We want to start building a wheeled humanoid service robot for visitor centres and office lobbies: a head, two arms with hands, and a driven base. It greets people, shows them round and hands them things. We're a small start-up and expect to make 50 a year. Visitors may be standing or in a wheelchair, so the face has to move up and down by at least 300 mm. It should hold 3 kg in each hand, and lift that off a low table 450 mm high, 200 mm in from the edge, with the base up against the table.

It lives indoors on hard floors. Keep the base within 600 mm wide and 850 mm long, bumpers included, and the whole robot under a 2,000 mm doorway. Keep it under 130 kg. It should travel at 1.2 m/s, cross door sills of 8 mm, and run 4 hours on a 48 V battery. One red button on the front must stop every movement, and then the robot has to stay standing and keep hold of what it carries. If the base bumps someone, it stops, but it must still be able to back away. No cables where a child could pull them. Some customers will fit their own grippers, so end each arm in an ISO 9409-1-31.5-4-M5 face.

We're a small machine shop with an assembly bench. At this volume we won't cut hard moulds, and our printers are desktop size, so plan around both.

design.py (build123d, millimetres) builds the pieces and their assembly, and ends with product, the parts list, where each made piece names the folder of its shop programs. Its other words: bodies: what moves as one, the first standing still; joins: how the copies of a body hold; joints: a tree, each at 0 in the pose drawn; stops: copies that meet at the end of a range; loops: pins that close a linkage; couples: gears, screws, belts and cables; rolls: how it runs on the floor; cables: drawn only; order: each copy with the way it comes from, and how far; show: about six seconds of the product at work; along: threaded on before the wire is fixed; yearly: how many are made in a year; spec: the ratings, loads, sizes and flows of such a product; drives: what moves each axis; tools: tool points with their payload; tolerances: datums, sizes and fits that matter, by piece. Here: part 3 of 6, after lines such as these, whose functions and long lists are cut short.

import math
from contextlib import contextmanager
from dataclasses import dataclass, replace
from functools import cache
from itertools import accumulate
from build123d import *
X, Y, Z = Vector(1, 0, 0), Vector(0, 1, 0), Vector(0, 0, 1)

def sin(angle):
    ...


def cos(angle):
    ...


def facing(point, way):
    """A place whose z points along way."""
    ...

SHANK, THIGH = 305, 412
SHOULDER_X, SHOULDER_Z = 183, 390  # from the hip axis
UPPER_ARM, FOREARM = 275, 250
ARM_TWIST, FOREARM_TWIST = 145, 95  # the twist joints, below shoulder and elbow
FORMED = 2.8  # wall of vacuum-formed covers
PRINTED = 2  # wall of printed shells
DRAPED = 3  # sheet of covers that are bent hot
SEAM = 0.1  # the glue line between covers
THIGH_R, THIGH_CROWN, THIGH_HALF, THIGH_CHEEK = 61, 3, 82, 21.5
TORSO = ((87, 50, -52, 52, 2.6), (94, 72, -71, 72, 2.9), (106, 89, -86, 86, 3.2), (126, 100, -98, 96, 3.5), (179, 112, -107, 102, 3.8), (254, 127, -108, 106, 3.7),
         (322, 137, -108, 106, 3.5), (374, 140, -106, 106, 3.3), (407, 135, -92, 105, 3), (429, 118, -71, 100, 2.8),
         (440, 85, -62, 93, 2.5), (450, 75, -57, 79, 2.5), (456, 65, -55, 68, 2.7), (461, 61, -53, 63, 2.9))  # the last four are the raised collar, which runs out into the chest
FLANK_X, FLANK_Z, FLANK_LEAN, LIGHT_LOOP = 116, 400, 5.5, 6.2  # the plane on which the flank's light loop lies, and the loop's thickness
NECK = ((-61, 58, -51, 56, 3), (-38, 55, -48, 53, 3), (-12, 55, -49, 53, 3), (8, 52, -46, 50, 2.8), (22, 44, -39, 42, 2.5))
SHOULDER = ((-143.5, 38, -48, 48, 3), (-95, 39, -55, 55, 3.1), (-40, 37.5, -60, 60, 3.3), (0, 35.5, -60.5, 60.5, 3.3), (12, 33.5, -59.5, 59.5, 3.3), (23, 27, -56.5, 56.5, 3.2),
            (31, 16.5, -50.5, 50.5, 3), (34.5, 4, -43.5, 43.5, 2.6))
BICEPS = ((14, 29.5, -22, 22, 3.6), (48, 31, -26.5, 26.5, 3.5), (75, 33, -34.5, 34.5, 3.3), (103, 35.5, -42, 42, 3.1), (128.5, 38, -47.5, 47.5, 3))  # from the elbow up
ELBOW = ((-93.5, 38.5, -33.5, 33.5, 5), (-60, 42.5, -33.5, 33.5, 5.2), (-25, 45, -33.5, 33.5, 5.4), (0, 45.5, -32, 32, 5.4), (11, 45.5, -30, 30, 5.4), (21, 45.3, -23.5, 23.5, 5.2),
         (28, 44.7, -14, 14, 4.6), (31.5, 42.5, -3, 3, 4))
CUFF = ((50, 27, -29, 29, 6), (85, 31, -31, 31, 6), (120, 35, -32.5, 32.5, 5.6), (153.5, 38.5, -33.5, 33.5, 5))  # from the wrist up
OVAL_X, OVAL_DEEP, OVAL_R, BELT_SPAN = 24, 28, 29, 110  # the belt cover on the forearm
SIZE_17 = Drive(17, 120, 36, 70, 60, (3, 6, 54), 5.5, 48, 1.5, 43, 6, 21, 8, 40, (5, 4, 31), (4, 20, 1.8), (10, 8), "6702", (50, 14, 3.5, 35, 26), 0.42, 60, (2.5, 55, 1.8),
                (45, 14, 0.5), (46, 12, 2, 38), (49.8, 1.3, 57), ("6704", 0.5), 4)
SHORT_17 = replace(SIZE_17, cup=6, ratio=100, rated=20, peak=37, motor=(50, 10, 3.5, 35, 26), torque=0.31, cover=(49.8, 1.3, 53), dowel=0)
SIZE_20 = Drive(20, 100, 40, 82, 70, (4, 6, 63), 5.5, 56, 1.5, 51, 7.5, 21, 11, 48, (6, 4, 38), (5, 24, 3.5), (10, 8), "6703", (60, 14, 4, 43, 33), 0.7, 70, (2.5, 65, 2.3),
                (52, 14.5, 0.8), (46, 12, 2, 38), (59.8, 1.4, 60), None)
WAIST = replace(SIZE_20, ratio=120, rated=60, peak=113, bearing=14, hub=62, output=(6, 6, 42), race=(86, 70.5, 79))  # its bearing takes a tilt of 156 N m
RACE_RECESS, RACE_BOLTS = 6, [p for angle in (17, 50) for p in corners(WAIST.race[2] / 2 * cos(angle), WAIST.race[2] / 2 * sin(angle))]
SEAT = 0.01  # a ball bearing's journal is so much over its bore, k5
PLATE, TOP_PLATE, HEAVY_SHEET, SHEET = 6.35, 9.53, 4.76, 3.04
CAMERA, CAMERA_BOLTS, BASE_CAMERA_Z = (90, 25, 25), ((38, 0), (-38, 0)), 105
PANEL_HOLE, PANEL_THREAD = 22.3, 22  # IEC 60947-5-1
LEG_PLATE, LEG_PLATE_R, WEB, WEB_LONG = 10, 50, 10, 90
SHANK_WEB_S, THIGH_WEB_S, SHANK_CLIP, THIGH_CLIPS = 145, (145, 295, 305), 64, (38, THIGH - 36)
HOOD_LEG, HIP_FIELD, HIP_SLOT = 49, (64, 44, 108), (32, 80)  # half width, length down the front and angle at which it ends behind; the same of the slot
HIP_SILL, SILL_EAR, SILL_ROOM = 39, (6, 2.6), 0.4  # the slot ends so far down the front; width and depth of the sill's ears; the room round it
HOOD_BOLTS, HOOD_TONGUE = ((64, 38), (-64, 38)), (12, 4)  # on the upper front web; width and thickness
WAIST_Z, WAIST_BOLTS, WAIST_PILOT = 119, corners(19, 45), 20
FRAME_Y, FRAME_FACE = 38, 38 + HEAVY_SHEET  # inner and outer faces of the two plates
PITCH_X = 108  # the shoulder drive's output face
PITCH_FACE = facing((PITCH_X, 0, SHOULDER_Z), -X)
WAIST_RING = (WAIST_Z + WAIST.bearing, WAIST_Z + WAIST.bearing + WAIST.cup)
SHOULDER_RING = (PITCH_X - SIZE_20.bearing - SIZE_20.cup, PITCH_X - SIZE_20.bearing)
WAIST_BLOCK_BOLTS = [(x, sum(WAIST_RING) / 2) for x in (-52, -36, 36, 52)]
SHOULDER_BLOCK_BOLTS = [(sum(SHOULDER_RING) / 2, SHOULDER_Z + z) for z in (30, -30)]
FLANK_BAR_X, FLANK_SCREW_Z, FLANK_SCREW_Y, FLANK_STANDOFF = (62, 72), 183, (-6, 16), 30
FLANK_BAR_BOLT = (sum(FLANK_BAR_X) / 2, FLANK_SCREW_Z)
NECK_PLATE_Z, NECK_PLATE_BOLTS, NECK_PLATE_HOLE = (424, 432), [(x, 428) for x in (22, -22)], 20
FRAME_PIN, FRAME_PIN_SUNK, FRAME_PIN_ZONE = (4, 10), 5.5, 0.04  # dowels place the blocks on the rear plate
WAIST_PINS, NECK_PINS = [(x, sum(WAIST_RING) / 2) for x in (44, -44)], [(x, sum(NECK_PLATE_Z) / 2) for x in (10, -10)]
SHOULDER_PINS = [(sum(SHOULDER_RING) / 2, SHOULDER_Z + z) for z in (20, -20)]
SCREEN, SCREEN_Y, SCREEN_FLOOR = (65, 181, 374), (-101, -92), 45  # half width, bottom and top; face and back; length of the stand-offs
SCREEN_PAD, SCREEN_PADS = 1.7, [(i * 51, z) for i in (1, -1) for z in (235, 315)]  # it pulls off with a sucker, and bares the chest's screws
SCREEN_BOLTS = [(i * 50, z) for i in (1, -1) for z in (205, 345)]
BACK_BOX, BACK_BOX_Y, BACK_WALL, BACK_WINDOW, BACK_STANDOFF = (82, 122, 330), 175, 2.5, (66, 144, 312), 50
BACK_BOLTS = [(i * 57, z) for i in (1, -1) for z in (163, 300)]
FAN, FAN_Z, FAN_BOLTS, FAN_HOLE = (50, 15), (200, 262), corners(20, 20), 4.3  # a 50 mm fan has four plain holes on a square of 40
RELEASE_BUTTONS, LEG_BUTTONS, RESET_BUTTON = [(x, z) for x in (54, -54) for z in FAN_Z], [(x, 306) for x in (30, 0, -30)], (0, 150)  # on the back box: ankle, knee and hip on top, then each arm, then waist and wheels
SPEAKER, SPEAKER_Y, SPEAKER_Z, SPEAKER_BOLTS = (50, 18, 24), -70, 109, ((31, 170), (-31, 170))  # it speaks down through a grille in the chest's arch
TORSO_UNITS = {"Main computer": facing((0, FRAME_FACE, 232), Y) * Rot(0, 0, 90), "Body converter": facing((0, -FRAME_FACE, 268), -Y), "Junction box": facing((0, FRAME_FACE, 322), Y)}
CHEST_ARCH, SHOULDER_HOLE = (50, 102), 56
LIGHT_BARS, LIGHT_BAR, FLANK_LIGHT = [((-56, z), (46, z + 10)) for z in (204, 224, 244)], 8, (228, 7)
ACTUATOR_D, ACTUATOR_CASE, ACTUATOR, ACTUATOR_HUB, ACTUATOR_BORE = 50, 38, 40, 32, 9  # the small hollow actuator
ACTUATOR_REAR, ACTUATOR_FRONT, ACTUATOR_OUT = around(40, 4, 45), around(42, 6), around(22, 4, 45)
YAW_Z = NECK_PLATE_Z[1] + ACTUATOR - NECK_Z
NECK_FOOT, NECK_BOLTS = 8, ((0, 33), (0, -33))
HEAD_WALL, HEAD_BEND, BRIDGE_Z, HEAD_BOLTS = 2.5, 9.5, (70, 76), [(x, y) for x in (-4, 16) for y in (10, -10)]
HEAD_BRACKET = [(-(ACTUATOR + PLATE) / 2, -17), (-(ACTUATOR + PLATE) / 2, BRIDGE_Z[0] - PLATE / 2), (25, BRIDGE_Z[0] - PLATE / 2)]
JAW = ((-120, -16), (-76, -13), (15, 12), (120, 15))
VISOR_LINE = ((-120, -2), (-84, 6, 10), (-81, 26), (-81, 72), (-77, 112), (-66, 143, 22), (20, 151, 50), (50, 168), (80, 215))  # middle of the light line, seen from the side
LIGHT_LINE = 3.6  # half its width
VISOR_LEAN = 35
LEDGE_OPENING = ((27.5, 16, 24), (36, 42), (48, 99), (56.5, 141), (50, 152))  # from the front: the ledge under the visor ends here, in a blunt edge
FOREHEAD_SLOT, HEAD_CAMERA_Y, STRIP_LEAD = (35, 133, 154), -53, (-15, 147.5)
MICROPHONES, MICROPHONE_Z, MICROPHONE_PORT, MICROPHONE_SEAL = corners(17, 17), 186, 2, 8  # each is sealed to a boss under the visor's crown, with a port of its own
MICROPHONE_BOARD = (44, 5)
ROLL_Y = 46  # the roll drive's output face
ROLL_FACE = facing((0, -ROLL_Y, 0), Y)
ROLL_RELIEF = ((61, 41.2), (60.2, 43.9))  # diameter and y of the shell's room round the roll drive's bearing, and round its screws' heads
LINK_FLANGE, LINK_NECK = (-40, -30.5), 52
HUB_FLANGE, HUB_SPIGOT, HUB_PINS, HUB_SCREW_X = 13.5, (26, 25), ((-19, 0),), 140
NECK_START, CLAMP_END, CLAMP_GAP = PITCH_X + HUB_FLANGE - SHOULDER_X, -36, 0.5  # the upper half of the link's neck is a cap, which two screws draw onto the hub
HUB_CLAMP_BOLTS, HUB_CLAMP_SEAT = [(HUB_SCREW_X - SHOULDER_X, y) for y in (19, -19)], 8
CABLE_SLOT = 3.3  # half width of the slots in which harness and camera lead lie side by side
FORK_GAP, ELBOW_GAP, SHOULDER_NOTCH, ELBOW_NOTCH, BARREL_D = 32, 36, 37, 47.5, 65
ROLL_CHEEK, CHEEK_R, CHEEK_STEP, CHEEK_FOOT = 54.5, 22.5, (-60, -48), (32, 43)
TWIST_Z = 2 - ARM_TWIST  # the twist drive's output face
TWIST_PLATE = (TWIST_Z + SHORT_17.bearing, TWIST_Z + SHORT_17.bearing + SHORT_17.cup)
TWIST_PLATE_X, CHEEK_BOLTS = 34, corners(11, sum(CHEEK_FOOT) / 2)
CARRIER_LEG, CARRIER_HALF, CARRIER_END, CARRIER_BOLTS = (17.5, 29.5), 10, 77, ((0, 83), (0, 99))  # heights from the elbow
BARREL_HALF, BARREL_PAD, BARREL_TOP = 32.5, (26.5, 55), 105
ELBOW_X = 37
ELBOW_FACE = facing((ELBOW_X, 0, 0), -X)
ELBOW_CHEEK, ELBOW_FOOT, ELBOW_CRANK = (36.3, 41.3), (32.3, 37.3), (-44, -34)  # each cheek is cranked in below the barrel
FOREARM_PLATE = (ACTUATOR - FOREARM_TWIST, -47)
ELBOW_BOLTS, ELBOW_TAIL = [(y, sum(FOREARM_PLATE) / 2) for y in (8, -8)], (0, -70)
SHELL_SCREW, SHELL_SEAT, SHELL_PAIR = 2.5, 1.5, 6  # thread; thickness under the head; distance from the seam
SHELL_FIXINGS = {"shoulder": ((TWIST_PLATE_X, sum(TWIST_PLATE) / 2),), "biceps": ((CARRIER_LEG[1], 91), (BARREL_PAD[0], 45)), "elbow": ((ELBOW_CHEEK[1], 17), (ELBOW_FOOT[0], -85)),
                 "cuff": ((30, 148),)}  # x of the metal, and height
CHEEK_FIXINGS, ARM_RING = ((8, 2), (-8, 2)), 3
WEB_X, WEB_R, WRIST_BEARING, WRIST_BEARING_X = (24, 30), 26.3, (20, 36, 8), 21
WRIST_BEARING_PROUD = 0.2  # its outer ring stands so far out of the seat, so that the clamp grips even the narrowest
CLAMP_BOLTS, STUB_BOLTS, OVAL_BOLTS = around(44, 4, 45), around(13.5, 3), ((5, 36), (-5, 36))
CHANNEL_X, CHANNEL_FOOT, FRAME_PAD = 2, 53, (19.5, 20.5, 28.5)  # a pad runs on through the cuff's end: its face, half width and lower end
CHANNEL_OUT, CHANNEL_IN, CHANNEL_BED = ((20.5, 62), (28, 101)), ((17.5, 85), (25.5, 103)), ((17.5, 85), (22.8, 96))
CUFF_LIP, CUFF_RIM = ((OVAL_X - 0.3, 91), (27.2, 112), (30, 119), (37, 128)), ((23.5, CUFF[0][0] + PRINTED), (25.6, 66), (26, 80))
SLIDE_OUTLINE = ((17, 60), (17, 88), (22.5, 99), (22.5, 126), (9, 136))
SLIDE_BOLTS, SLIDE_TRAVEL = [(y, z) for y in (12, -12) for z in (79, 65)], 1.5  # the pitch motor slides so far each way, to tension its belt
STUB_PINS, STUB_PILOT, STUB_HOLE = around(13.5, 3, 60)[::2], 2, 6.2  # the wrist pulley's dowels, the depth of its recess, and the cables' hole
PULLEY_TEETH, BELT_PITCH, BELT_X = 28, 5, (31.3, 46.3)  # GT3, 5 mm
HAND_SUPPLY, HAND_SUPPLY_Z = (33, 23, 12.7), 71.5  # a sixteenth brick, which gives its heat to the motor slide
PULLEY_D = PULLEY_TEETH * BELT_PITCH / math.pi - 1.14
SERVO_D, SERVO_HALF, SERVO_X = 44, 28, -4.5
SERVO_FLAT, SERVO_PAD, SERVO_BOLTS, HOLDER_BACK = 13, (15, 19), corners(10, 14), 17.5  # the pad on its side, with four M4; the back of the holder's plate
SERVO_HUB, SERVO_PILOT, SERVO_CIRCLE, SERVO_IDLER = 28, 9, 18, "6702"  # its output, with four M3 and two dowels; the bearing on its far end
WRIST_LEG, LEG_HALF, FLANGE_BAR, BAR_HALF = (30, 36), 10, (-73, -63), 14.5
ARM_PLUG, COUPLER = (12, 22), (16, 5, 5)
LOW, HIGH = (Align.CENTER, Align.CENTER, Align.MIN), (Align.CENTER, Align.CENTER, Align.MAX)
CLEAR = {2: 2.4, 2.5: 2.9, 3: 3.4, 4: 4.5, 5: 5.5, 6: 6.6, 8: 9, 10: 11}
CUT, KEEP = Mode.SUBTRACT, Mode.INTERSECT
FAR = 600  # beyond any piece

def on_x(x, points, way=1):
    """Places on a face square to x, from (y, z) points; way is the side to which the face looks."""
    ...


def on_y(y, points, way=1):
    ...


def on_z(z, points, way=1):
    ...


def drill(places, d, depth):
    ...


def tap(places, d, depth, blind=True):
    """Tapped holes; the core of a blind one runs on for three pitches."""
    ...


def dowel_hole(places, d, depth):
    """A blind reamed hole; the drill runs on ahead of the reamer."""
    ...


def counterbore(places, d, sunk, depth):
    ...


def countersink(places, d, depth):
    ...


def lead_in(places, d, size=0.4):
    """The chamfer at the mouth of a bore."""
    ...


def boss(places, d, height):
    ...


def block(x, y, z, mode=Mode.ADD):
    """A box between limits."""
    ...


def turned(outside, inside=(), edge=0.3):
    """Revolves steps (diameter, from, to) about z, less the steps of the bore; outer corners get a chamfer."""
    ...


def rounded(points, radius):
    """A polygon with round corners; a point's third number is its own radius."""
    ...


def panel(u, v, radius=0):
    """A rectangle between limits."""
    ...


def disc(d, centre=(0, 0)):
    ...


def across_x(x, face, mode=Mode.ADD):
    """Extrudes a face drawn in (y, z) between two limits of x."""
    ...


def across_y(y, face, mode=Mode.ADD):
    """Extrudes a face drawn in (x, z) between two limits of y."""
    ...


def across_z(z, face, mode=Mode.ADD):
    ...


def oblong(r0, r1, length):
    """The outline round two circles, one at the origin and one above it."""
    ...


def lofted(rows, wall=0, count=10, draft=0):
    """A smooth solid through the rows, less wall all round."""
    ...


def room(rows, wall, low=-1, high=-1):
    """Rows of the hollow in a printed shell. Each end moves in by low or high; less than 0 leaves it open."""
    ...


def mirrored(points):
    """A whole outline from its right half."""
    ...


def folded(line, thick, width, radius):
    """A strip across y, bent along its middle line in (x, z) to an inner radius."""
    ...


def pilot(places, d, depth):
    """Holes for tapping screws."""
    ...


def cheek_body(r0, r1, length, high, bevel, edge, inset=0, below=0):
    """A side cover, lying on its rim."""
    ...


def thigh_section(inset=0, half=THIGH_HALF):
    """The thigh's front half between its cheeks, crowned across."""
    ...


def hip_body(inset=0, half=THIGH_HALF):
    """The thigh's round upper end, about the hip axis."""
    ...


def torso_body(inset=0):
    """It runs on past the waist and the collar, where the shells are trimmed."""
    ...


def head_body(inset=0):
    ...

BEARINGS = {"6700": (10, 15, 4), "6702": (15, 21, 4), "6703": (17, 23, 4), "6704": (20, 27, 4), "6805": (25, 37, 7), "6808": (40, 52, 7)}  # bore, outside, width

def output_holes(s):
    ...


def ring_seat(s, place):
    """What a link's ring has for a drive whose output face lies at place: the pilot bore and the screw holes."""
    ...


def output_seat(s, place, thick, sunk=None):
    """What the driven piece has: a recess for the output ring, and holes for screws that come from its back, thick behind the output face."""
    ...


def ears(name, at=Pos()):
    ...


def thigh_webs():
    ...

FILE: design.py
def hip_opening(half, down, back, radius):
    """The room over the hip: down its front, and round to an angle behind."""
    with BuildPart(mode=Mode.PRIVATE) as opening:
        across_y((-FAR, 0), panel((-half, half), (-down, FAR), radius))
        add(Rot(90 - back, 0, 0) * Solid.extrude(Plane.XZ * panel((-half, half), (0, FAR), radius), Y * FAR))
        block((-half, half), (-1, 2 * radius), (radius, FAR))
    return opening.part


def hood_screws():
    """Where their heads bear, from the hip axis."""
    y = thigh_webs()[1].position.Y - WEB - HOOD_TONGUE[1]
    return on_y(y, [(x, THIGH_WEB_S[1] + up - THIGH) for x, up in HOOD_BOLTS], -1)


def make_hip_hood():
    """Two tongues are screwed to the thigh under its front cover; two lips are tucked under the rear one."""
    wide, thick = HOOD_TONGUE
    with BuildPart() as hood:
        add(hip_body())
        add(hip_body(FORMED, THIGH_HALF + 1), mode=CUT)
        block((-FAR, FAR), (-FAR, FAR), (-FAR, -HOOD_LEG), CUT)
        add(hip_opening(*HIP_FIELD, 12), mode=CUT)
        block((-HIP_SLOT[0], HIP_SLOT[0]), (-FAR, 0), (-FAR, 0), CUT)
        for x, y, z in (at.position for at in hood_screws()):
            block((x - wide / 2, x + wide / 2), (y, y + thick), (z - 6, 3 - HOOD_LEG))
            block((x - wide / 2, x + wide / 2), (1 - THIGH_R, y + thick), (-HOOD_LEG, 4 - HOOD_LEG))
        drill(hood_screws(), CLEAR[4], thick)
        lip = THIGH_R - DRAPED - 0.2
        for side in (1, -1):
            across_x((side * 50, side * 70), rounded([(lip - 2, -HOOD_LEG - 8), (lip, -HOOD_LEG - 8), (lip, -HOOD_LEG), (THIGH_R, -HOOD_LEG), (THIGH_R, 5 - HOOD_LEG), (lip - 2, 5 - HOOD_LEG)], 0))
    return hood.part


def make_hip_slot_guard():
    with BuildPart() as guard:
        add(hip_body(0.6))
        add(hip_body(4.6, THIGH_HALF + 1), mode=CUT)
        add(hip_opening(*(size - SEAM for size in HIP_FIELD), 12), mode=KEEP)
        add(hip_opening(HIP_SLOT[0], 2 * HOOD_LEG, HIP_SLOT[1], 6), mode=CUT)
        rebate = HIP_SLOT[0] + SILL_EAR[0] + SILL_ROOM
        across_z((-HOOD_LEG, SILL_ROOM - HIP_SILL), panel((-rebate, rebate), (-FAR, 0)) - thigh_section(SILL_EAR[1] + SEAM), CUT)
    return guard.part


def make_hip_sill():
    # It shuts the slot once the hood has passed the yoke, and is glued by two ears into the guard's rebates
    half, ears = HIP_SLOT[0] - SILL_ROOM, HIP_SLOT[0] + SILL_EAR[0]
    with BuildPart() as sill:
        across_z((-HOOD_LEG, -HIP_SILL), (thigh_section(0.6) - thigh_section(4.6, THIGH_HALF + 1)) & panel((-half, half), (-FAR, 0)))
        across_z((SILL_ROOM - HIP_FIELD[1], -HIP_SILL), (thigh_section(0.6) - thigh_section(SILL_EAR[1], THIGH_HALF + 1)) & panel((-ears, ears), (-FAR, 0)))
    return sill.part


# ================================================================ torso
def flank_at(side, out=0):
    """The plane of a flank's light loop, looking out."""
    return facing((side * FLANK_X, 0, FLANK_Z), (side * cos(FLANK_LEAN), 0, -sin(FLANK_LEAN))) * Pos(0, 0, out)

def on_flank(side, y, z):
    """Where a point of the torso's side lies on its flank cap."""
    where = (flank_at(side, LIGHT_LOOP).inverse() * Pos(side * (FLANK_X + 10), y, z)).position
    return where.X, where.Y


def plate_bolts():
    """Thread and places of the screws through a torso plate."""
    return ((5, WAIST_BLOCK_BOLTS + mirrored(SHOULDER_BLOCK_BOLTS + [FLANK_BAR_BOLT])), (4, NECK_PLATE_BOLTS))


def frame_pin_holes(points, end=1):
    dowel_hole(on_y(end * FRAME_Y, points, end), FRAME_PIN[0] - 2 * SEAT, FRAME_PIN_SUNK)


def make_waist_block():
    with BuildPart() as ring:
        across_z(WAIST_RING, panel((-60, 60), (-FRAME_Y, FRAME_Y)))
        ring_seat(WAIST, Pos(0, 0, WAIST_Z))
        under = on_z(WAIST_RING[0], [(0, 0)], -1)
        drill(under, WAIST.race[1], RACE_RECESS)
        lead_in(under, WAIST.race[1])
        tap(on_z(WAIST_RING[0], RACE_BOLTS, -1), WAIST.bolts[0], 9)
        frame_pin_holes(WAIST_PINS)
        for end in (1, -1):
            tap(on_y(end * FRAME_Y, WAIST_BLOCK_BOLTS, end), 5, 11)
    return ring.part


def make_shoulder_block():
    with BuildPart() as ring:
        across_x(SHOULDER_RING, panel((-FRAME_Y, FRAME_Y), (SHOULDER_Z - FRAME_Y, SHOULDER_Z + FRAME_Y)))
        ring_seat(SIZE_20, PITCH_FACE)
        for end in (1, -1):
            tap(on_y(end * FRAME_Y, SHOULDER_BLOCK_BOLTS, end), 5, 11)
            frame_pin_holes(SHOULDER_PINS, end)  # on both faces, for the left and the right side
    return ring.part


def make_flank_bar():
    with BuildPart() as bar:
        block(FLANK_BAR_X, (-FRAME_Y, FRAME_Y), (FLANK_SCREW_Z - 6, FLANK_SCREW_Z + 6))
        tap(on_x(FLANK_BAR_X[1], [(y, FLANK_SCREW_Z) for y in FLANK_SCREW_Y]), 3, FLANK_BAR_X[1] - FLANK_BAR_X[0], False)
        for end in (1, -1):
            tap(on_y(end * FRAME_Y, [FLANK_BAR_BOLT], end), 5, 11)
    return bar.part


def make_neck_plate():
    with BuildPart() as plate:
        across_z(NECK_PLATE_Z, panel((-30, 30), (-FRAME_Y, FRAME_Y)))
        countersink(on_z(NECK_PLATE_Z[0], ACTUATOR_REAR, -1), 4, NECK_PLATE_Z[1] - NECK_PLATE_Z[0])
        drill([Pos(0, 0, NECK_PLATE_Z[1])], NECK_PLATE_HOLE, 10)
        frame_pin_holes(NECK_PINS)
        for end in (1, -1):
            tap(on_y(end * FRAME_Y, NECK_PLATE_BOLTS, end), 4, 9)
    return plate.part


def make_torso_plate():
    """Front and rear plate are the same; it is drawn as the rear one."""
    thick, wide = (FRAME_Y, FRAME_FACE), SHOULDER_RING[1]
    with BuildPart() as plate:
        across_y(thick, rounded(mirrored([(62, WAIST_RING[0] + 1), (76, FLANK_SCREW_Z - 10), (76, 280), (wide, 345), (wide, SHOULDER_Z + 37), (40, NECK_PLATE_Z[1] + 3)]), 6))
        for x, z in (((-34, 34), (186, 256)), ((-36, 36), (304, 408))):
            across_y(thick, panel(x, z, 12), CUT)
        for thread, points in plate_bolts():
            drill(on_y(FRAME_FACE, points), CLEAR[thread], HEAVY_SHEET)
        drill(on_y(FRAME_FACE, WAIST_PINS + NECK_PINS + mirrored(SHOULDER_PINS)), FRAME_PIN[0] + 0.03, HEAVY_SHEET)
        units = [(abs(ear.position.X) * i, ear.position.Z) for name, at in TORSO_UNITS.items() for ear, i in zip(ears(name, at), (1, -1))]
        tap(on_y(FRAME_FACE, [*SCREEN_BOLTS, *BACK_BOLTS, *SPEAKER_BOLTS, *units]), 4, HEAVY_SHEET, False)
    return plate.part


def torso_shell(end):
    add(torso_body())
    add(torso_body(FORMED), mode=CUT)
    block((-FAR, FAR), (end * SEAM, end * FAR), (TORSO[0][0], TORSO[-1][0]), KEEP)
    for side in (1, -1):
        with Locations(flank_at(side)):
            Box(2 * FAR, FAR, FAR, align=LOW, mode=CUT)


def screen_outline(gap=0):
    half, low, high = SCREEN
    return panel((-half - gap, half + gap), (low - gap, high + gap), 5 + gap)


def make_chest_shell():
    with BuildPart() as shell:
        torso_shell(-1)
        across_y((-FAR, 0), screen_outline(0.3), CUT)
        across_y((-FAR, 0), panel((-CHEST_ARCH[0], CHEST_ARCH[0]), (0, CHEST_ARCH[1]), 12), CUT)
    return shell.part


def make_back_shell():
    half, low, high = BACK_WINDOW
    with BuildPart() as shell:
        torso_shell(1)
        across_y((0, FAR), panel((-half, half), (low, high), 8), CUT)
    return shell.part


def make_screen_frame():
    back = -FRAME_FACE - SCREEN_FLOOR
    with BuildPart() as frame:
        across_y((-FAR, back), screen_outline(8))
        add(torso_body(FORMED + SEAM), mode=KEEP)
        across_y((-FAR, SCREEN_Y[1]), screen_outline(0.3), CUT)
        across_y((-FAR, back), panel((-36, 36), (SCREEN[1] + 24, SCREEN[2] - 24), 10), CUT)
        countersink(on_y(SCREEN_Y[1], SCREEN_BOLTS, -1), 4, back - SCREEN_Y[1])
    return frame.part


def make_screen():
    with BuildPart() as screen:
        across_y((SCREEN_Y[0], SCREEN_Y[1] - SCREEN_PAD), screen_outline())
    return screen.part


def make_back_box():
    (half, low, high), wall, foot = BACK_BOX, BACK_WALL, FRAME_FACE + BACK_STANDOFF
    with BuildPart() as inside:
        across_y((40, BACK_BOX_Y - wall), panel((wall - half, half - wall), (low + wall, high - wall), 16 - wall))
        fillet(inside.edges().group_by(Axis.Y)[-1], 8 - wall)
    with BuildPart() as case:
        across_y((50, BACK_BOX_Y), panel((-half, half), (low, high), 16))
        fillet(case.edges().group_by(Axis.Y)[-1], 8)
        add(torso_body(-2.5 * SEAM), mode=CUT)
        add(inside.part, mode=CUT)
        boss(on_y(max(row[3] for row in TORSO) + 1.5 * SEAM, [(x, high - wall / 2) for x in (10, -10)]), 2, 1)  # two nibs set the glue line
        boss(on_y(foot, BACK_BOLTS), 12, BACK_BOX_Y - 1 - foot)
        counterbore(on_y(BACK_BOX_Y, BACK_BOLTS), 4, BACK_BOX_Y - foot - 4, BACK_BOX_Y - foot)
        for z in FAN_Z:
            drill(on_y(BACK_BOX_Y, [(x, z + up) for x, up in FAN_BOLTS]), CLEAR[4], wall)
            with Locations((0, BACK_BOX_Y, z)), GridLocations(5.5, 1, 6, 1):
                Box(3.4, 3 * wall, 40, mode=CUT)
        drill(on_y(BACK_BOX_Y, [*RELEASE_BUTTONS, *LEG_BUTTONS, RESET_BUTTON]), PANEL_HOLE, wall)
        with Locations((0, BACK_BOX_Y - 38, low)), GridLocations(8, 1, 12, 1):  # the air comes in below
            Box(4, 44, 3 * wall, mode=CUT)
    return case.part


def make_fan():
    size, thick = FAN
    with BuildPart() as fan:
        across_z((0, thick), panel((-size / 2, size / 2), (-size / 2, size / 2), 4) - disc(size - 3))
        Cylinder(size / 5, thick, align=LOW)
        with Locations((0, 0, thick / 2)), PolarLocations(size / 3 + 0.5, 7):
            Box(size / 3, 1, thick - 3, rotation=(45, 0, 0))
        drill(on_z(thick, FAN_BOLTS), FAN_HOLE, thick)
    return fan.part


def make_speaker():
    """Its cone looks down."""
    long, wide, _ = SPEAKER
    with BuildPart() as speaker:
        Box(*SPEAKER, align=LOW)
        across_z((0, 1.5), panel((3 - long / 2, long / 2 - 3), (2 - wide / 2, wide / 2 - 2), 6), CUT)
    return speaker.part


def make_speaker_grille():
    """A slotted cup, which hangs from the front torso plate, clear of the turning waist."""
    (long, wide, high), (ear, z), back = SPEAKER, SPEAKER_BOLTS[0], -FRAME_FACE
    half, near, far, floor = long / 2 + SEAM, SPEAKER_Y + wide / 2 + SEAM, SPEAKER_Y - wide / 2 - SEAM, SPEAKER_Z - PRINTED
    with BuildPart() as grille:
        across_z((floor, SPEAKER_Z + high / 2), panel((-half - PRINTED, half + PRINTED), (far - 1.5, near + PRINTED), 1.5))
        strut = [(near, SPEAKER_Z + 4), (near + PRINTED, SPEAKER_Z + 4), (near + PRINTED, SPEAKER_Z + high - 2), (back, z - 7), (back, z), (back - 4, z), (near, SPEAKER_Z + high + 4)]
        across_x((-half, half), rounded(strut, 0))
        across_y((back - 4, back), panel((-ear - 6, ear + 6), (z - 7, z + 7), 4))
        block((-half, half), (far, near), (SPEAKER_Z, SPEAKER_Z + high), CUT)
        with Locations((0, SPEAKER_Y, SPEAKER_Z)), GridLocations(4.5, 1, 10, 1):
            Box(2.5, wide - 4, PRINTED, align=HIGH, mode=CUT)
        drill(on_y(back - 4, SPEAKER_BOLTS, -1), CLEAR[4], 4)
    return grille.part


def flank_section(out, inset):
    """The torso's section parallel to the left flank, laid flat."""
    cut = flank_at(1, out).inverse() * torso_body(inset)
    return (cut & panel((-FAR, FAR), (-FAR, FAR))).face()


def make_light_loop():
    with BuildPart() as loop:
        across_z((0, LIGHT_LOOP - 2 * SEAM), flank_section(1, 0) - flank_section(LIGHT_LOOP, 6))
        drill(on_z(LIGHT_LOOP, [on_flank(1, 0, SHOULDER_Z)]), SHOULDER_HOLE, LIGHT_LOOP)
    return loop.part


def make_loop_light_strip():
    """It lines the loop, and lights it from within."""
    with BuildPart() as strip:
        across_z((0, LIGHT_LOOP - 2 * SEAM), flank_section(LIGHT_LOOP, 6 + SEAM) - flank_section(LIGHT_LOOP, 8))
        across_z((0, LIGHT_LOOP), disc(SHOULDER_HOLE + 24, on_flank(1, 0, SHOULDER_Z)), CUT)
    return strip.part


def light_bars(side, gap=0):
    faces = []
    for start, end in LIGHT_BARS:
        a, b = Vector(on_flank(side, *start)), Vector(on_flank(side, *end))
        faces.append(Pos(a) * Rot(0, 0, math.degrees(math.atan2((b - a).Y, (b - a).X)) - 90) * oblong(LIGHT_BAR / 2 - gap, LIGHT_BAR / 2 - gap, (b - a).length))
    return faces


def flank_body(side, inset=0):
    left = flank_at(1, LIGHT_LOOP).inverse() * torso_body(inset)
    return left if side > 0 else left.mirror(Plane.YZ)


def flank_screws(side, x):
    return [flank_at(side, LIGHT_LOOP).inverse() * at for at in on_x(side * x, [(y, FLANK_SCREW_Z) for y in FLANK_SCREW_Y], side)]


def make_flank_cap(side):
    with BuildPart() as cap:
        add(flank_body(1))
        add(flank_body(1, FORMED), mode=CUT)
        block((-FAR, FAR), (-FAR, FAR), (0, FAR), KEEP)
        across_z((0, FAR), disc(SHOULDER_HOLE, on_flank(1, 0, SHOULDER_Z)), CUT)
        for bar in light_bars(1):
            across_z((0, FAR), bar, CUT)
        for at in flank_screws(1, FLANK_X - 1):
            across_z((0, FAR), disc(7, (at.position.X, at.position.Y)), CUT)
        if side < 0:
            mirror(about=Plane.YZ, mode=Mode.REPLACE)
    return cap.part


def make_light_bar_carrier(side):
    """A clear plate behind the flank cap: its ribs fill the three slots, and two screws hold the whole flank by it."""
    foot, patch = FLANK_BAR_X[1] + FLANK_STANDOFF, [on_flank(side, y, z) for y, z in ((-64, 195), (-20, 174), (54, 174), (54, 262), (-64, 262))]
    with BuildPart() as ribs:
        for bar in light_bars(side, 2 * SEAM):
            across_z((0, 60), bar)
        add(flank_body(side, 0.2), mode=KEEP)
        add(flank_body(side, FORMED + 1), mode=CUT)
    with BuildPart() as carrier:
        across_z((0, 60), rounded(patch, 6))
        add(flank_body(side, FORMED + 2.5), mode=CUT)
        boss(flank_screws(side, foot), 10, 15)
        with Locations((*on_flank(side, 0, FLANK_LIGHT[0]), FLANK_LIGHT[1])):
            Box(30, 20, 15, align=LOW)  # the light is stuck on this
        add(flank_body(side, FORMED + SEAM), mode=KEEP)
        add(ribs.part)
        counterbore(flank_screws(side, foot + 15), 3, 10, 15)
    return carrier.part


def make_flank_light():
    with BuildPart() as light:
        Box(30, 20, 3, align=LOW)
    return light.part


# ================================================================ neck and head
def make_actuator_case():
    with BuildPart() as case:
        turned([(ACTUATOR_D, 0, ACTUATOR_CASE)], [(ACTUATOR_BORE, 0, ACTUATOR_CASE - 8), (ACTUATOR_HUB + 0.1, ACTUATOR_CASE - 8, ACTUATOR_CASE)], 0.5)
        tap(on_z(0, ACTUATOR_REAR, -1), 4, 7)
        tap(on_z(ACTUATOR_CASE, ACTUATOR_FRONT), 3, 7)
    return case.part


def make_actuator_output():
    with BuildPart() as output:
        turned([(ACTUATOR_HUB - 0.02, ACTUATOR_CASE - 7.9, ACTUATOR)], [(ACTUATOR_BORE, ACTUATOR_CASE - 7.9, ACTUATOR)])
        tap(on_z(ACTUATOR, ACTUATOR_OUT), 4, 9.9, False)
    return output.part


def actuator_seat(place, thick):
    """What the driven piece has: place is the output face, looking into the piece."""
    drill([place * Pos(0, 0, -1) * Rot(180, 0, 0)], ACTUATOR_HUB, 1)
    countersink([place * Pos(*p, thick) for p in ACTUATOR_OUT], 4, thick)
    drill([place * Pos(0, 0, thick)], ACTUATOR_BORE, thick)


def make_neck_bracket():
    upright, top = (ACTUATOR / 2, ACTUATOR / 2 + 7), YAW_Z + NECK_FOOT
    with BuildPart() as bracket:
        across_z((YAW_Z - 1, top), rounded([(-20, -22), (-8, -38), (8, -38), (upright[1], -ACTUATOR_D / 2, 0), (upright[1], ACTUATOR_D / 2, 0), (8, 38), (-8, 38), (-20, 22)], 6))
        across_x(upright, disc(ACTUATOR_D) + panel((-ACTUATOR_D / 2, ACTUATOR_D / 2), (top, 0)))
        actuator_seat(Pos(0, 0, YAW_Z), NECK_FOOT)
        countersink(on_x(upright[1], ACTUATOR_REAR), 4, 7)
        drill(on_x(upright[1], [(0, 0)]), 12, 7)
        tap(on_z(top, NECK_BOLTS), 3, NECK_FOOT + 1, False)
    return bracket.part


def make_neck_sleeve():
    top = YAW_Z + NECK_FOOT
    with BuildPart() as sleeve:
        for end in (1, -1):
            block((-8, 8), (end * 28, end * FAR), (top, top + 4))
        add(lofted(NECK, PRINTED / 2, 8), mode=KEEP)
        add(lofted(NECK, count=8) - lofted(room(NECK, PRINTED + 0.3), count=8))
        drill(on_z(top + 4, NECK_BOLTS), CLEAR[3], 4)
    return sleeve.part


def make_head_bracket():
    with BuildPart() as bracket:
        folded(HEAD_BRACKET, PLATE, 34, HEAD_BEND)
        drill(on_x(-ACTUATOR / 2, ACTUATOR_OUT), CLEAR[4], PLATE)
        tap(on_z(BRIDGE_Z[0], HEAD_BOLTS), 4, PLATE, False)
    return bracket.part


def visor_side(shift):
    """All that lies before and above the light line, seen from the side; shift moves the line toward the skull."""
    points = [Vector(p[:2]) for p in VISOR_LINE]
    ways, line = [(q - p).normalized() for p, q in zip(points, points[1:])], []
    for here, given, a, b in zip(points, VISOR_LINE, [ways[0], *ways], [*ways, ways[-1]]):
        radius = 0 if a == b else (given[2] if len(given) > 2 else 30) + math.copysign(1, a.cross(b).Z) * shift
        line.append((*tuple(here + (a + b).cross(Z) * (shift / (1 + a.dot(b))))[:2], radius))
    return rounded([*line, (line[-1][0], FAR, 0), (line[0][0], FAR, 0)], 0)


def make_skull_half(side):
    # Split in the middle to fit the printer, then bonded and painted as one
    everywhere, camera_z = (-FAR, FAR), sum(FOREHEAD_SLOT[1:]) / 2
    with BuildPart() as inner:
        block(everywhere, (-18, 40), BRIDGE_Z)
        across_y((HEAD_CAMERA_Y, HEAD_CAMERA_Y + 7), rounded(mirrored([(100, 108), (100, 130), (52, 130), (46, camera_z + 8)]), 0))
        add(head_body(HEAD_WALL + 0.6), mode=KEEP)
    with BuildPart() as ledge:
        add(head_body(HEAD_WALL + SEAM))
        add(head_body(2 * HEAD_WALL), mode=CUT)
        across_x(everywhere, visor_side(-LIGHT_LINE - 4), CUT)
        across_y((-FAR, HEAD_CAMERA_Y), rounded(mirrored(LEDGE_OPENING), 0), CUT)
    with BuildPart() as skull:
        add(head_body())
        across_x(everywhere, visor_side(LIGHT_LINE + SEAM), CUT)
        add(head_body(HEAD_WALL + 1), mode=CUT)
        add(ledge.part & Solid.extrude(Plane.YZ.offset(-FAR) * visor_side(LIGHT_LINE + 5), X * 2 * FAR))
        add(inner.part)
        across_x(everywhere, rounded([*JAW, (JAW[-1][0], -FAR), (JAW[0][0], -FAR)], 0), CUT)
        drill(on_z(BRIDGE_Z[1], HEAD_BOLTS), CLEAR[4], 6)
        pilot(on_y(HEAD_CAMERA_Y, [(x, camera_z) for x, _ in CAMERA_BOLTS], -1), 2.9, 7)
        drill(on_y(HEAD_CAMERA_Y, [(0, camera_z - 4)], -1), 12, 7)
        drill(on_x(-60, [STRIP_LEAD]), 4.5, 30)
        block((side * SEAM / 2, side * FAR), everywhere, everywhere, KEEP)
    return skull.part


def make_visor():
    """It is drawn leaning, as it fits the printer's vat."""
    half, low, high = FOREHEAD_SLOT
    with BuildPart() as rim:
        across_y((-FAR, HEAD_CAMERA_Y - CAMERA[2] - 0.5), panel((-half - 2, half + 2), (low - 2, high + 2), 9))
        boss(on_z(MICROPHONE_Z, MICROPHONES), MICROPHONE_SEAL, 15)
        add(head_body(HEAD_WALL / 2), mode=KEEP)
    with BuildPart() as visor:
        add(head_body())
        add(head_body(HEAD_WALL), mode=CUT)
        across_x((-FAR, FAR), visor_side(-LIGHT_LINE - SEAM), KEEP)
        add(rim.part)
        across_y((-FAR, HEAD_CAMERA_Y), panel((-half, half), (low, high), 7), CUT)
        drill(on_z(MICROPHONE_Z, MICROPHONES, -1), MICROPHONE_PORT, 15)
        add(visor.part, rotation=(VISOR_LEAN, 0, 0), mode=Mode.REPLACE)
    return visor.part


def make_head_light_strip():
    with BuildPart() as strip:
        add(head_body())
        add(head_body(HEAD_WALL), mode=CUT)
        across_x((-FAR, FAR), visor_side(LIGHT_LINE), KEEP)
        across_x((-FAR, FAR), visor_side(-LIGHT_LINE), CUT)
    return strip.part


def make_microphone_array():
    """From the faces of its four sealing rings, down."""
    size, thick = MICROPHONE_BOARD
    with BuildPart() as array:
        across_z((-thick, -1), panel((-size / 2, size / 2), (-size / 2, size / 2), 5))
        boss(on_z(-1, MICROPHONES), MICROPHONE_SEAL - 1, 1)
        drill(on_z(0, MICROPHONES), MICROPHONE_PORT, 1.5)
    return array.part


# ================================================================ arm
def shell_fixings(name, end=-1):
    """Where the screws of a half shell meet metal, looking out."""
    places = [facing((side * x, end * SHELL_PAIR, z), X * side) for x, z in SHELL_FIXINGS[name] for side in (1, -1)]
    return places + (on_y(end * ROLL_CHEEK, CHEEK_FIXINGS, end) if name == "shoulder" else [])


def tap_fixings(name, row, sides=(1, -1), depth=4.5, blind=True):
    x, z = SHELL_FIXINGS[name][row]
    tap([facing((side * x, y, z), X * side) for side in sides for y in (SHELL_PAIR, -SHELL_PAIR)], SHELL_SCREW, depth, blind)


def half_shell(name, rows, count, end=-1, **ends):
    """The front or rear half of a lofted cover, with its screw bosses."""
    fixings = shell_fixings(name, end)
    boss(fixings, 8.5, 15)
    add(lofted(room(rows, PRINTED / 3, -0.5, -0.5), count=count), mode=KEEP)
    add(lofted(rows, count=count) - lofted(room(rows, PRINTED, **ends), count=count))
    block((-FAR, FAR), (end * SEAM, end * FAR), (rows[0][0], FAR), KEEP)
    counterbore([at * Pos(0, 0, SHELL_SEAT + 15) for at in fixings], SHELL_SCREW, 15, SHELL_SEAT + 15)


def make_shoulder_hub():
    """From the pitch drive's output face, toward -z."""
    s, (spigot, long) = SIZE_20, HUB_SPIGOT
    with BuildPart() as hub:
        turned([(spigot - 0.02, -HUB_FLANGE - long, -HUB_FLANGE), (LINK_NECK, -HUB_FLANGE, 1)], [(ARM_PLUG[0], -HUB_FLANGE - long, -HUB_FLANGE - long + ARM_PLUG[1]), (10, -HUB_FLANGE - long + ARM_PLUG[1], 0), (s.hub, 0, 1)], 0.25)
        counterbore(on_z(-HUB_FLANGE, output_holes(s), -1), s.output[0], s.output[0] + 0.5, HUB_FLANGE)
        dowel_hole(on_z(-HUB_FLANGE, HUB_PINS, -1), 5.98, 8)
        tap(on_x(spigot / 2, [(0, PITCH_X - HUB_SCREW_X)]), 5, spigot / 2 - 3, False)
    return hub.part


def make_arm_plug():
    """Socket and plug, mated; the socket's ribs hold it in the hub."""
    d, long = ARM_PLUG
    with BuildPart() as pair:
        turned([(d + 0.1, 0, 8), (d - 1, 8, long)])
    return pair.part


def make_camera_coupler():
    with BuildPart() as pair:
        Box(*COUPLER, align=LOW)
        fillet(pair.edges().filter_by(Axis.X).group_by(Axis.Z)[-1], 2)
    return pair.part


def make_shoulder_link():
    """About the roll axis; its neck is clamped on the hub of the pitch drive."""
    s, face, half = SIZE_17, NECK_START, LINK_NECK / 2
    ring, mouth = (s.bearing - ROLL_Y, s.bearing + s.cup - ROLL_Y), facing((face, 0, 0), -X)
    with BuildPart() as link:
        across_y(ring, disc(s.d))
        block((LINK_FLANGE[0], 0), (0.5 - FORK_GAP, ring[1]), (-half, half))
        block(LINK_FLANGE, (ring[1], half), (-half, half))
        across_x((face, LINK_FLANGE[0]), disc(LINK_NECK))
        ring_seat(s, ROLL_FACE * Rot(0, 0, 30))
        drill([mouth], HUB_SPIGOT[0], LINK_FLANGE[1] - face)
        block((face, CLAMP_END), (-FAR, FAR), (0, FAR), CUT)
        dowel_hole([mouth * Pos(p) for p in HUB_PINS], 6.03, 9)
        tap(on_z(0, HUB_CLAMP_BOLTS), 6, 9)
        across_y((ring[1], FAR), panel((LINK_FLANGE[1] - 5, 0), (-5, 5), 4.9), CUT)  # the cable's groove
    return link.part


def make_shoulder_clamp():
    half, x = LINK_NECK / 2, HUB_SCREW_X - SHOULDER_X
    with BuildPart() as cap:
        across_x((NECK_START, CLAMP_END - 0.3), disc(LINK_NECK) - disc(HUB_SPIGOT[0] - 0.02))
        block((-FAR, FAR), (-FAR, FAR), (-FAR, CLAMP_GAP), CUT)
        for side in (1, -1):
            across_z((HUB_CLAMP_SEAT, FAR), panel((x - 6, FAR), (side * (HUB_CLAMP_BOLTS[0][1] - 5.5), side * FAR), 5), CUT)
        drill(on_z(HUB_CLAMP_SEAT, HUB_CLAMP_BOLTS), CLEAR[6], HUB_CLAMP_SEAT)
        counterbore(on_z(half, [(x, 0)]), 5, 5.5, half - 5)
    return cap.part


def make_shoulder_sleeve():
    with BuildPart() as sleeve:
        across_y((0.5 - FORK_GAP, FORK_GAP - 0.5), disc(BARREL_D) - disc(SIZE_17.d + 2 * SEAM))
        block((-FAR, 0), (-FAR, FAR), (-LINK_NECK / 2 - 0.3, LINK_NECK / 2 + 0.3), CUT)
        block((-FAR, -BARREL_D / 4), (-FAR, FAR), (-FAR, FAR), CUT)  # blunt ends
    return sleeve.part


def roll_cheek_outline(low, gap=0):
    return Rot(0, 0, 180) * oblong(CHEEK_R + gap, 16 + gap, -TWIST_PLATE[1]) & panel((-FAR, FAR), (low - gap, FAR))


def roll_cheek(end, inner):
    foot = TWIST_PLATE[1]
    across_y((end * CHEEK_FOOT[0], end * ROLL_CHEEK), roll_cheek_outline(foot))
    block((-FAR, FAR), (0, end * inner), (CHEEK_STEP[1], FAR), CUT)
    block((-FAR, FAR), (end * CHEEK_FOOT[1], end * FAR), (-FAR, CHEEK_STEP[0]), CUT)
    tap(on_z(foot, [(x, y) for x, y in CHEEK_BOLTS if y * end > 0], -1), 4, 11)
    tap(on_y(end * ROLL_CHEEK, CHEEK_FIXINGS, end), SHELL_SCREW, ROLL_CHEEK - inner, False)


def make_roll_drive_cheek():
    with BuildPart() as cheek:
        roll_cheek(-1, ROLL_Y - 1)
        output_seat(SIZE_17, ROLL_FACE, ROLL_CHEEK - ROLL_Y)
        across_y((-FAR, 0), panel((-CABLE_SLOT, CABLE_SLOT), (CHEEK_STEP[1] + 1, 4), 3.2), CUT)  # the cable lies in this slot
    return cheek.part


def make_roll_bearing_cheek():
    inner, (_, outside, width) = SIZE_17.length - ROLL_Y + 0.3, BEARINGS["6704"]
    with BuildPart() as cheek:
        roll_cheek(1, inner)
        seat = [facing((0, inner, 0), -Y)]
        drill(seat, outside, width + 0.3)
        drill(seat, outside - 3, width + 0.6)
        lead_in(seat, outside)
        across_y((0, FAR), panel((-7, 7), (CHEEK_STEP[1] + 2, -24), 6.9), CUT)
    return cheek.part


def make_twist_plate():
    with BuildPart() as plate:
        across_z(TWIST_PLATE, rounded(mirrored([(16, -43.5), (28, -33), (TWIST_PLATE_X, -14), (TWIST_PLATE_X, 14), (28, 33), (16, 43.5)]), 5))
        ring_seat(SHORT_17, Pos(0, 0, TWIST_Z))
        drill(on_z(TWIST_PLATE[1], CHEEK_BOLTS), CLEAR[4], SHORT_17.cup)
        tap_fixings("shoulder", 0)
    return plate.part


def make_shoulder_shell():
    (ring, ring_y), (heads, heads_y) = ROLL_RELIEF
    with BuildPart() as shell:
        half_shell("shoulder", SHOULDER, 14, high=PRINTED)
        across_x((-FAR, FAR), panel((-FORK_GAP, FORK_GAP), (-SHOULDER_NOTCH, FAR), 8), CUT)
        across_y((-ring_y, 0), disc(ring), CUT)
        with Locations(facing((0, -ring_y, 0), -Y)):
            Cone(ring / 2, heads / 2, heads_y - ring_y, align=LOW, mode=CUT)
        across_y((-ROLL_CHEEK, 0), roll_cheek_outline(CHEEK_STEP[0], 0.3), CUT)
    return shell.part


def make_arm_ring(row):
    """Each half shell carries its half of the ring."""
    _, half, _, back, full = row

    def outline(inset):
        reach = [(abs(cos(a)) ** full + abs(sin(a)) ** full) ** (-1 / full) for a in range(0, 360, 10)]
        return Face(Wire([Edge.make_spline([Vector((half - inset) * r * cos(10 * k), (back - inset) * r * sin(10 * k)) for k, r in enumerate(reach)], periodic=True)]))

    with BuildPart() as ring:
        across_z((0, ARM_RING - 1), outline(0) - outline(4))
        block((-FAR, FAR), (-SEAM, FAR), (0, ARM_RING), CUT)
    return ring.part


def make_upper_arm_ring():
    return make_arm_ring(SHOULDER[0])


def make_forearm_ring():
    return make_arm_ring(ELBOW[0])


def make_elbow_carrier():
    face, (inner, outer) = UPPER_ARM + TWIST_Z, CARRIER_LEG
    with BuildPart() as carrier:
        across_z((face - 8, face + 1), rounded(mirrored([(13, -23, 6), (outer, -CARRIER_HALF), (outer, CARRIER_HALF), (13, 23, 6)]), 0))
        for side in (1, -1):
            block((side * (inner + 0.02), side * outer), (-CARRIER_HALF, CARRIER_HALF), (CARRIER_END, face - 8))
            counterbore(on_x(side * outer, CARRIER_BOLTS, side), 5, 5.5, outer - inner)
        output_seat(SHORT_17, Pos(0, 0, face), 8)
        drill([Pos(0, 0, face)], 10, 8)
        tap_fixings("biceps", 0)
    return carrier.part


def make_elbow_barrel():
    s, (pad, pad_top), core = SHORT_17, BARREL_PAD, CARRIER_LEG[0]
    rib = (ELBOW_X - s.bearing - s.cup, ELBOW_X - s.bearing)
    with BuildPart() as barrel:
        across_x((-pad, pad), rounded(mirrored([(CARRIER_HALF + 12, 22), (CARRIER_HALF, 33, 7), (CARRIER_HALF, BARREL_TOP)]), 0))
        for side in (1, -1):
            block((side * core, side * FAR), (-FAR, FAR), (pad_top, FAR), CUT)
            tap(on_x(side * core, CARRIER_BOLTS, side), 5, 11)
        across_x((-BARREL_HALF, BARREL_HALF), disc(BARREL_D))
        across_x((-FAR, rib[0]), disc(s.d + 1), CUT)
        across_x((rib[1], FAR), disc(s.d + 1), CUT)
        ring_seat(s, ELBOW_FACE * Rot(0, 0, 180))
        block((-FAR, -core), (-CABLE_SLOT, CABLE_SLOT), (20, FAR), CUT)  # the cable's groove
        tap_fixings("biceps", 1)
    return barrel.part


def make_biceps_shell():
    with BuildPart() as shell:
        half_shell("biceps", BICEPS, 9)
        across_x((-FAR, FAR), disc(BARREL_D + 0.6), CUT)
    return shell.part


def elbow_cheek_outline(gap=0):
    return Rot(0, 0, 180) * oblong(CHEEK_R + gap, 11 + gap, -2 - ELBOW_TAIL[1])

def elbow_cheek(side):
    (inner, outer), (foot_in, foot_out), (low, high) = ELBOW_CHEEK, ELBOW_FOOT, ELBOW_CRANK
    across_x((side * foot_in, side * outer), elbow_cheek_outline())
    block((0, side * inner), (-FAR, FAR), (high, FAR), CUT)
    block((side * foot_out, side * FAR), (-FAR, FAR), (-FAR, low), CUT)
    countersink(on_x(side * foot_out, [*ELBOW_BOLTS, ELBOW_TAIL], side), 4, foot_out - foot_in)
    tap_fixings("elbow", 0, (side,), outer - inner, False)


def make_elbow_drive_cheek():
    with BuildPart() as cheek:
        elbow_cheek(1)
        output_seat(SHORT_17, ELBOW_FACE, ELBOW_CHEEK[1] - ELBOW_X)
        across_x((0, FAR), panel((-CABLE_SLOT, CABLE_SLOT), (ELBOW_CRANK[0] - 2, 4), 3.2), CUT)  # the cable lies in this slot
    return cheek.part


def make_elbow_bearing_cheek():
    _, outside, width = BEARINGS["6704"]
    with BuildPart() as cheek:
        elbow_cheek(-1)
        seat = [facing((-ELBOW_CHEEK[0], 0, 0), X)]
        drill(seat, outside, width + 0.3)
        drill(seat, outside - 3, 10)
        lead_in(seat, outside)
    return cheek.part


def make_forearm_plate():
    half, (under, top) = ELBOW_FOOT[0], FOREARM_PLATE
    with BuildPart() as plate:
        across_z(FOREARM_PLATE, panel((-half, half), (-27, 27), 12))
        for side in (1, -1):
            block((side * (ACTUATOR_D / 2 + 0.5), side * half), (-CARRIER_HALF, CARRIER_HALF), (SHELL_FIXINGS["elbow"][1][1] - 5, under))
            tap(on_x(side * half, ELBOW_BOLTS, side), 4, 9)
            tap(on_x(side * half, [ELBOW_TAIL], side), 4, half - ACTUATOR_D / 2 - 0.5, False)
        countersink(on_z(top, ACTUATOR_REAR), 4, top - under)
        drill([Pos(0, 0, top)], 20, top - under)
        tap_fixings("elbow", 1, depth=half - ACTUATOR_D / 2 - 0.5, blind=False)
    return plate.part


def make_elbow_shell():
    with BuildPart() as shell:
        half_shell("elbow", ELBOW, 14, high=PRINTED)
        across_x((-ELBOW_FOOT[1], ELBOW_FOOT[1]), elbow_cheek_outline(0.3), CUT)
        across_x((-ELBOW_CHEEK[1], ELBOW_CHEEK[1]), elbow_cheek_outline(0.3) & panel((-FAR, FAR), (ELBOW_CRANK[0] - 0.3, FAR)), CUT)
        across_y((-FAR, FAR), rounded(mirrored([(FORK_GAP, -ELBOW_NOTCH, 7), (ELBOW_GAP, -BARREL_D / 3, 40), (ELBOW_GAP, FAR)]), 0), CUT)
    return shell.part


def channel_outline(bend, low, high, radius):
    """Narrow at the wrist, and wide from the pitch motor up."""
    return rounded(mirrored([(bend[0][0], low, radius), *bend, (bend[1][0], high, radius)]), 10)


def make_forearm_frame():
    face, (inner, outer), (_, seat, width), (pad_x, pad_half, pad_end) = FOREARM - FOREARM_TWIST, WEB_X, WRIST_BEARING, FRAME_PAD
    head = (face - 12, face - 2)
    with BuildPart() as frame:
        web = (oblong(WEB_R, WEB_R, BELT_SPAN) + panel((-18, 18), (BELT_SPAN, head[1]))).face()
        across_x(WEB_X, web.fillet_2d(7, [v for v in web.vertices() if BELT_SPAN + 5 < v.Y < face - 5]))
        across_x((CHANNEL_X, inner - 0.3), channel_outline(CHANNEL_OUT, CHANNEL_FOOT, head[1], 0))
        across_x((pad_x, inner), channel_outline(CHANNEL_OUT, pad_end, head[1], 4) & web)
        across_x((0, pad_x), channel_outline(CHANNEL_IN, 0, head[0], 5), CUT)
        across_x((0, inner), channel_outline(CHANNEL_BED, CHANNEL_FOOT + 2, head[0], 5), CUT)
        hub = (disc(2 * WEB_R) + panel((-pad_half, pad_half), (0, pad_end + 4))).face()
        across_x((WRIST_BEARING_X + WRIST_BEARING_PROUD, inner), hub.fillet_2d(7, [v for v in hub.vertices() if 0 < v.Y < pad_end]))
        block((-outer, outer), (-18, 18), head)
        boss([Pos(0, 0, head[1])], 36, 3)
        actuator_seat(Pos(0, 0, face) * Rot(180, 0, 0), 12)
        across_x((0, WRIST_BEARING_X + width), disc(seat), CUT)
        across_x(WEB_X, disc(seat - 4), CUT)
        lead_in(on_x(WRIST_BEARING_X + WRIST_BEARING_PROUD, [(0, 0)], -1), seat)
        tap(on_x(outer, CLAMP_BOLTS), 3, outer - WRIST_BEARING_X, False)
        for wide, (y, z) in ((ACTUATOR_HUB, (0, BELT_SPAN)), *((CLEAR[4], p) for p in SLIDE_BOLTS)):
            across_x(WEB_X, Pos(y, z - SLIDE_TRAVEL) * oblong(wide / 2, wide / 2, 2 * SLIDE_TRAVEL), CUT)
        across_x(WEB_X, panel((-5, 5), (56, 78), 4.9), CUT)
        counterbore(on_x(pad_x, OVAL_BOLTS, -1), 3, inner - pad_x, outer - pad_x)
        tap_fixings("cuff", 0)
    return frame.part


def make_motor_slide():
    """It lies inside the forearm's web, and carries the pitch motor."""
    thick = (WEB_X[0] - HEAVY_SHEET, WEB_X[0])
    with BuildPart() as slide:
        across_x(thick, rounded(mirrored(SLIDE_OUTLINE), 4))
        across_x(thick, disc(ACTUATOR_HUB + 0.6, (0, BELT_SPAN)) + panel((-6, 6), (0, 78), 5.9), CUT)
        countersink(on_x(thick[1], [(y, z + BELT_SPAN) for z, y in ACTUATOR_FRONT]), 3, HEAVY_SHEET)
        tap(on_x(thick[1], SLIDE_BOLTS), 4, HEAVY_SHEET, False)
    return slide.part


def make_hand_supply():
    with BuildPart() as brick:
        Box(*HAND_SUPPLY, align=LOW)
        fillet(brick.edges().filter_by(Axis.Z), 1.5)
    return brick.part


def make_cuff_shell(end):
    with BuildPart() as shell:
        half_shell("cuff", CUFF, 6, end, low=PRINTED)
        across_x((OVAL_X - 0.3, FAR), oblong(OVAL_R + 0.3, OVAL_R + 0.3, BELT_SPAN), CUT)
        across_y((-FAR, FAR), rounded([(CUFF_LIP[0][0], 0), (FAR, 0), (FAR, CUFF_LIP[-1][1]), *CUFF_LIP[::-1]], 0), CUT)
        across_x((FRAME_PAD[0], FAR), rounded(mirrored(CUFF_RIM), 0), CUT)
        block((FRAME_PAD[0] - 0.5, FAR), (-FRAME_PAD[1] - 0.5, FRAME_PAD[1] + 0.5), (0, CHANNEL_FOOT), CUT)
    return shell.part


def make_belt_cover():
    with BuildPart() as cover:
        add(cheek_body(OVAL_R, OVAL_R, BELT_SPAN, OVAL_DEEP, 4, 6.5))
        add(cheek_body(OVAL_R, OVAL_R, BELT_SPAN, OVAL_DEEP, 4, 6.5, PRINTED, 1), mode=CUT)
        block((-19.7, 19.7), (BELT_SPAN, FAR), (0, WEB_X[1] - OVAL_X + 0.3), CUT)
        boss(on_z(WEB_X[1] - OVAL_X, OVAL_BOLTS), 7, OVAL_X + OVAL_DEEP - WEB_X[1] - 1)
        pilot(on_z(WEB_X[1] - OVAL_X, OVAL_BOLTS, -1), 2.9, 10)
    return cover.part


def pulley(*hub, flange=0):
    """Along z, which is the arm's x; hub: the steps before the teeth, the last without its end."""
    low, high, rim = BELT_X[0] - 0.2, BELT_X[1] + 0.2, PULLEY_D + 4
    teeth = [(rim, low - flange, low), (PULLEY_D, low, high), (rim, high, high + flange)] if flange else [(PULLEY_D, low, high)]
    turned([*hub[:-1], (*hub[-1], low - flange), *teeth], edge=0)
    with Locations((0, 0, low)), PolarLocations(PULLEY_D / 2 - 0.65, PULLEY_TEETH):
        Cylinder(1.55, high - low, align=LOW, mode=CUT)
    return high + flange


def make_motor_pulley():
    """Its spigot centres it in the actuator's bore, and its flanges guide the belt."""
    start = WEB_X[0] - HEAVY_SHEET + ACTUATOR - ACTUATOR_CASE
    with BuildPart() as wheel:
        top = pulley((ACTUATOR_BORE - 0.02, start - 3, start), (ACTUATOR_HUB - 2, start), flange=0.7)
        counterbore(on_z(top, ACTUATOR_OUT), 4, top - start - 12, top - start)
    return wheel.part


def make_wrist_pulley():
    """It is centred on the holder's stub, and clamps the bearing's inner ring; two dowels take the torque."""
    bore, _, width = WRIST_BEARING
    start = WRIST_BEARING_X + width
    with BuildPart() as wheel:
        top = pulley((bore + 6, start))
        drill([Pos(0, 0, top)], 21, top - start - 6)
        drill([Pos(0, 0, start + STUB_PILOT)], bore + 0.01, STUB_PILOT)
        drill(on_z(top, STUB_BOLTS), CLEAR[3], top - start)
        for x, y in STUB_PINS:  # radial slots: the recess centres the pulley
            across_z((start, top), Pos(x, y) * Rot(0, 0, math.degrees(math.atan2(y, x)) - 90) * Pos(0, -0.3) * oblong(1.52, 1.52, 0.6), CUT)
        drill([Pos(0, 0, top)], STUB_HOLE, top - start)
    return wheel.part


def make_stub_sleeve():
    """From the floor of the pulley's hollow, down through the holder's stub."""
    with BuildPart() as sleeve:
        turned([(STUB_HOLE + 0.1, -16, 0)], [(STUB_HOLE - 0.9, -16, 0)], 0)
    return sleeve.part


def make_wrist_belt():
    """Its teeth are left out."""
    r = PULLEY_D / 2
    with BuildPart() as belt:
        across_x(BELT_X, oblong(r + 1.7, r + 1.7, BELT_SPAN) - oblong(r, r, BELT_SPAN))
    return belt.part


def make_wrist_bearing_ring(inside, outside):
    with BuildPart() as ring:
        turned([(outside, 0, WRIST_BEARING[2])], [(inside, 0, WRIST_BEARING[2])], 0.2)
    return ring.part


def make_bearing_clamp():
    with BuildPart() as ring:
        across_z((0, SHEET), disc(2 * WEB_R + 2) - disc(WRIST_BEARING[1] - 5))
        countersink(on_z(SHEET, CLAMP_BOLTS), 3, SHEET)
    return ring.part


def make_wrist_holder():
    (bore, _, width), back, (long, high) = WRIST_BEARING, HOLDER_BACK, SERVO_PAD
    end = WRIST_BEARING_X + width + STUB_PILOT - 0.1
    with BuildPart() as holder:
        across_x((SERVO_FLAT, back), panel((-long - 1, long + 1), (-high - 1, high + 1), 5))
        across_x((back, WRIST_BEARING_X), disc(bore + 4))
        across_x((WRIST_BEARING_X, end), disc(bore - 0.01))
        across_x((0, end), disc(STUB_HOLE), CUT)
        across_x((SERVO_FLAT, SERVO_FLAT + 2), panel((-4, 4), (-FAR, 4), 3.9), CUT)  # the camera lead's groove
        countersink(on_x(back, SERVO_BOLTS), 4, back - SERVO_FLAT)
        tap([facing((end, 0, 0), X) * Pos(p) for p in STUB_BOLTS], 3, 9)
        dowel_hole([facing((end, 0, 0), X) * Pos(p) for p in STUB_PINS], 3 - 2 * SEAT, 4)
    return holder.part


def make_wrist_servo_case():
    """The gear lies at -y; the far end has a trunnion."""
    (bore, _, width), (long, high), axis, shoulder = BEARINGS[SERVO_IDLER], SERVO_PAD, (SERVO_X, 0), WRIST_LEG[0] + 0.3
    with BuildPart() as case:
        across_y((-SERVO_HALF, SERVO_HALF), disc(SERVO_D, axis))
        chamfer(case.edges().filter_by(GeomType.CIRCLE), 1)
        across_x((SERVO_X + 6, SERVO_FLAT), panel((-long, long), (-high, high), 4))
        block((SERVO_FLAT, FAR), (-long - 1.5, long + 1.5), (-FAR, FAR), CUT)
        across_y((-FAR, 6 - SERVO_HALF), disc(SERVO_HUB + 0.1, axis), CUT)
        across_y((SERVO_HALF, shoulder), disc(bore + 1.8, axis))
        across_y((shoulder, shoulder + width - 0.3), disc(bore + SEAT, axis))
        tap(on_x(SERVO_FLAT, SERVO_BOLTS), 4, 7, False)
    return case.part
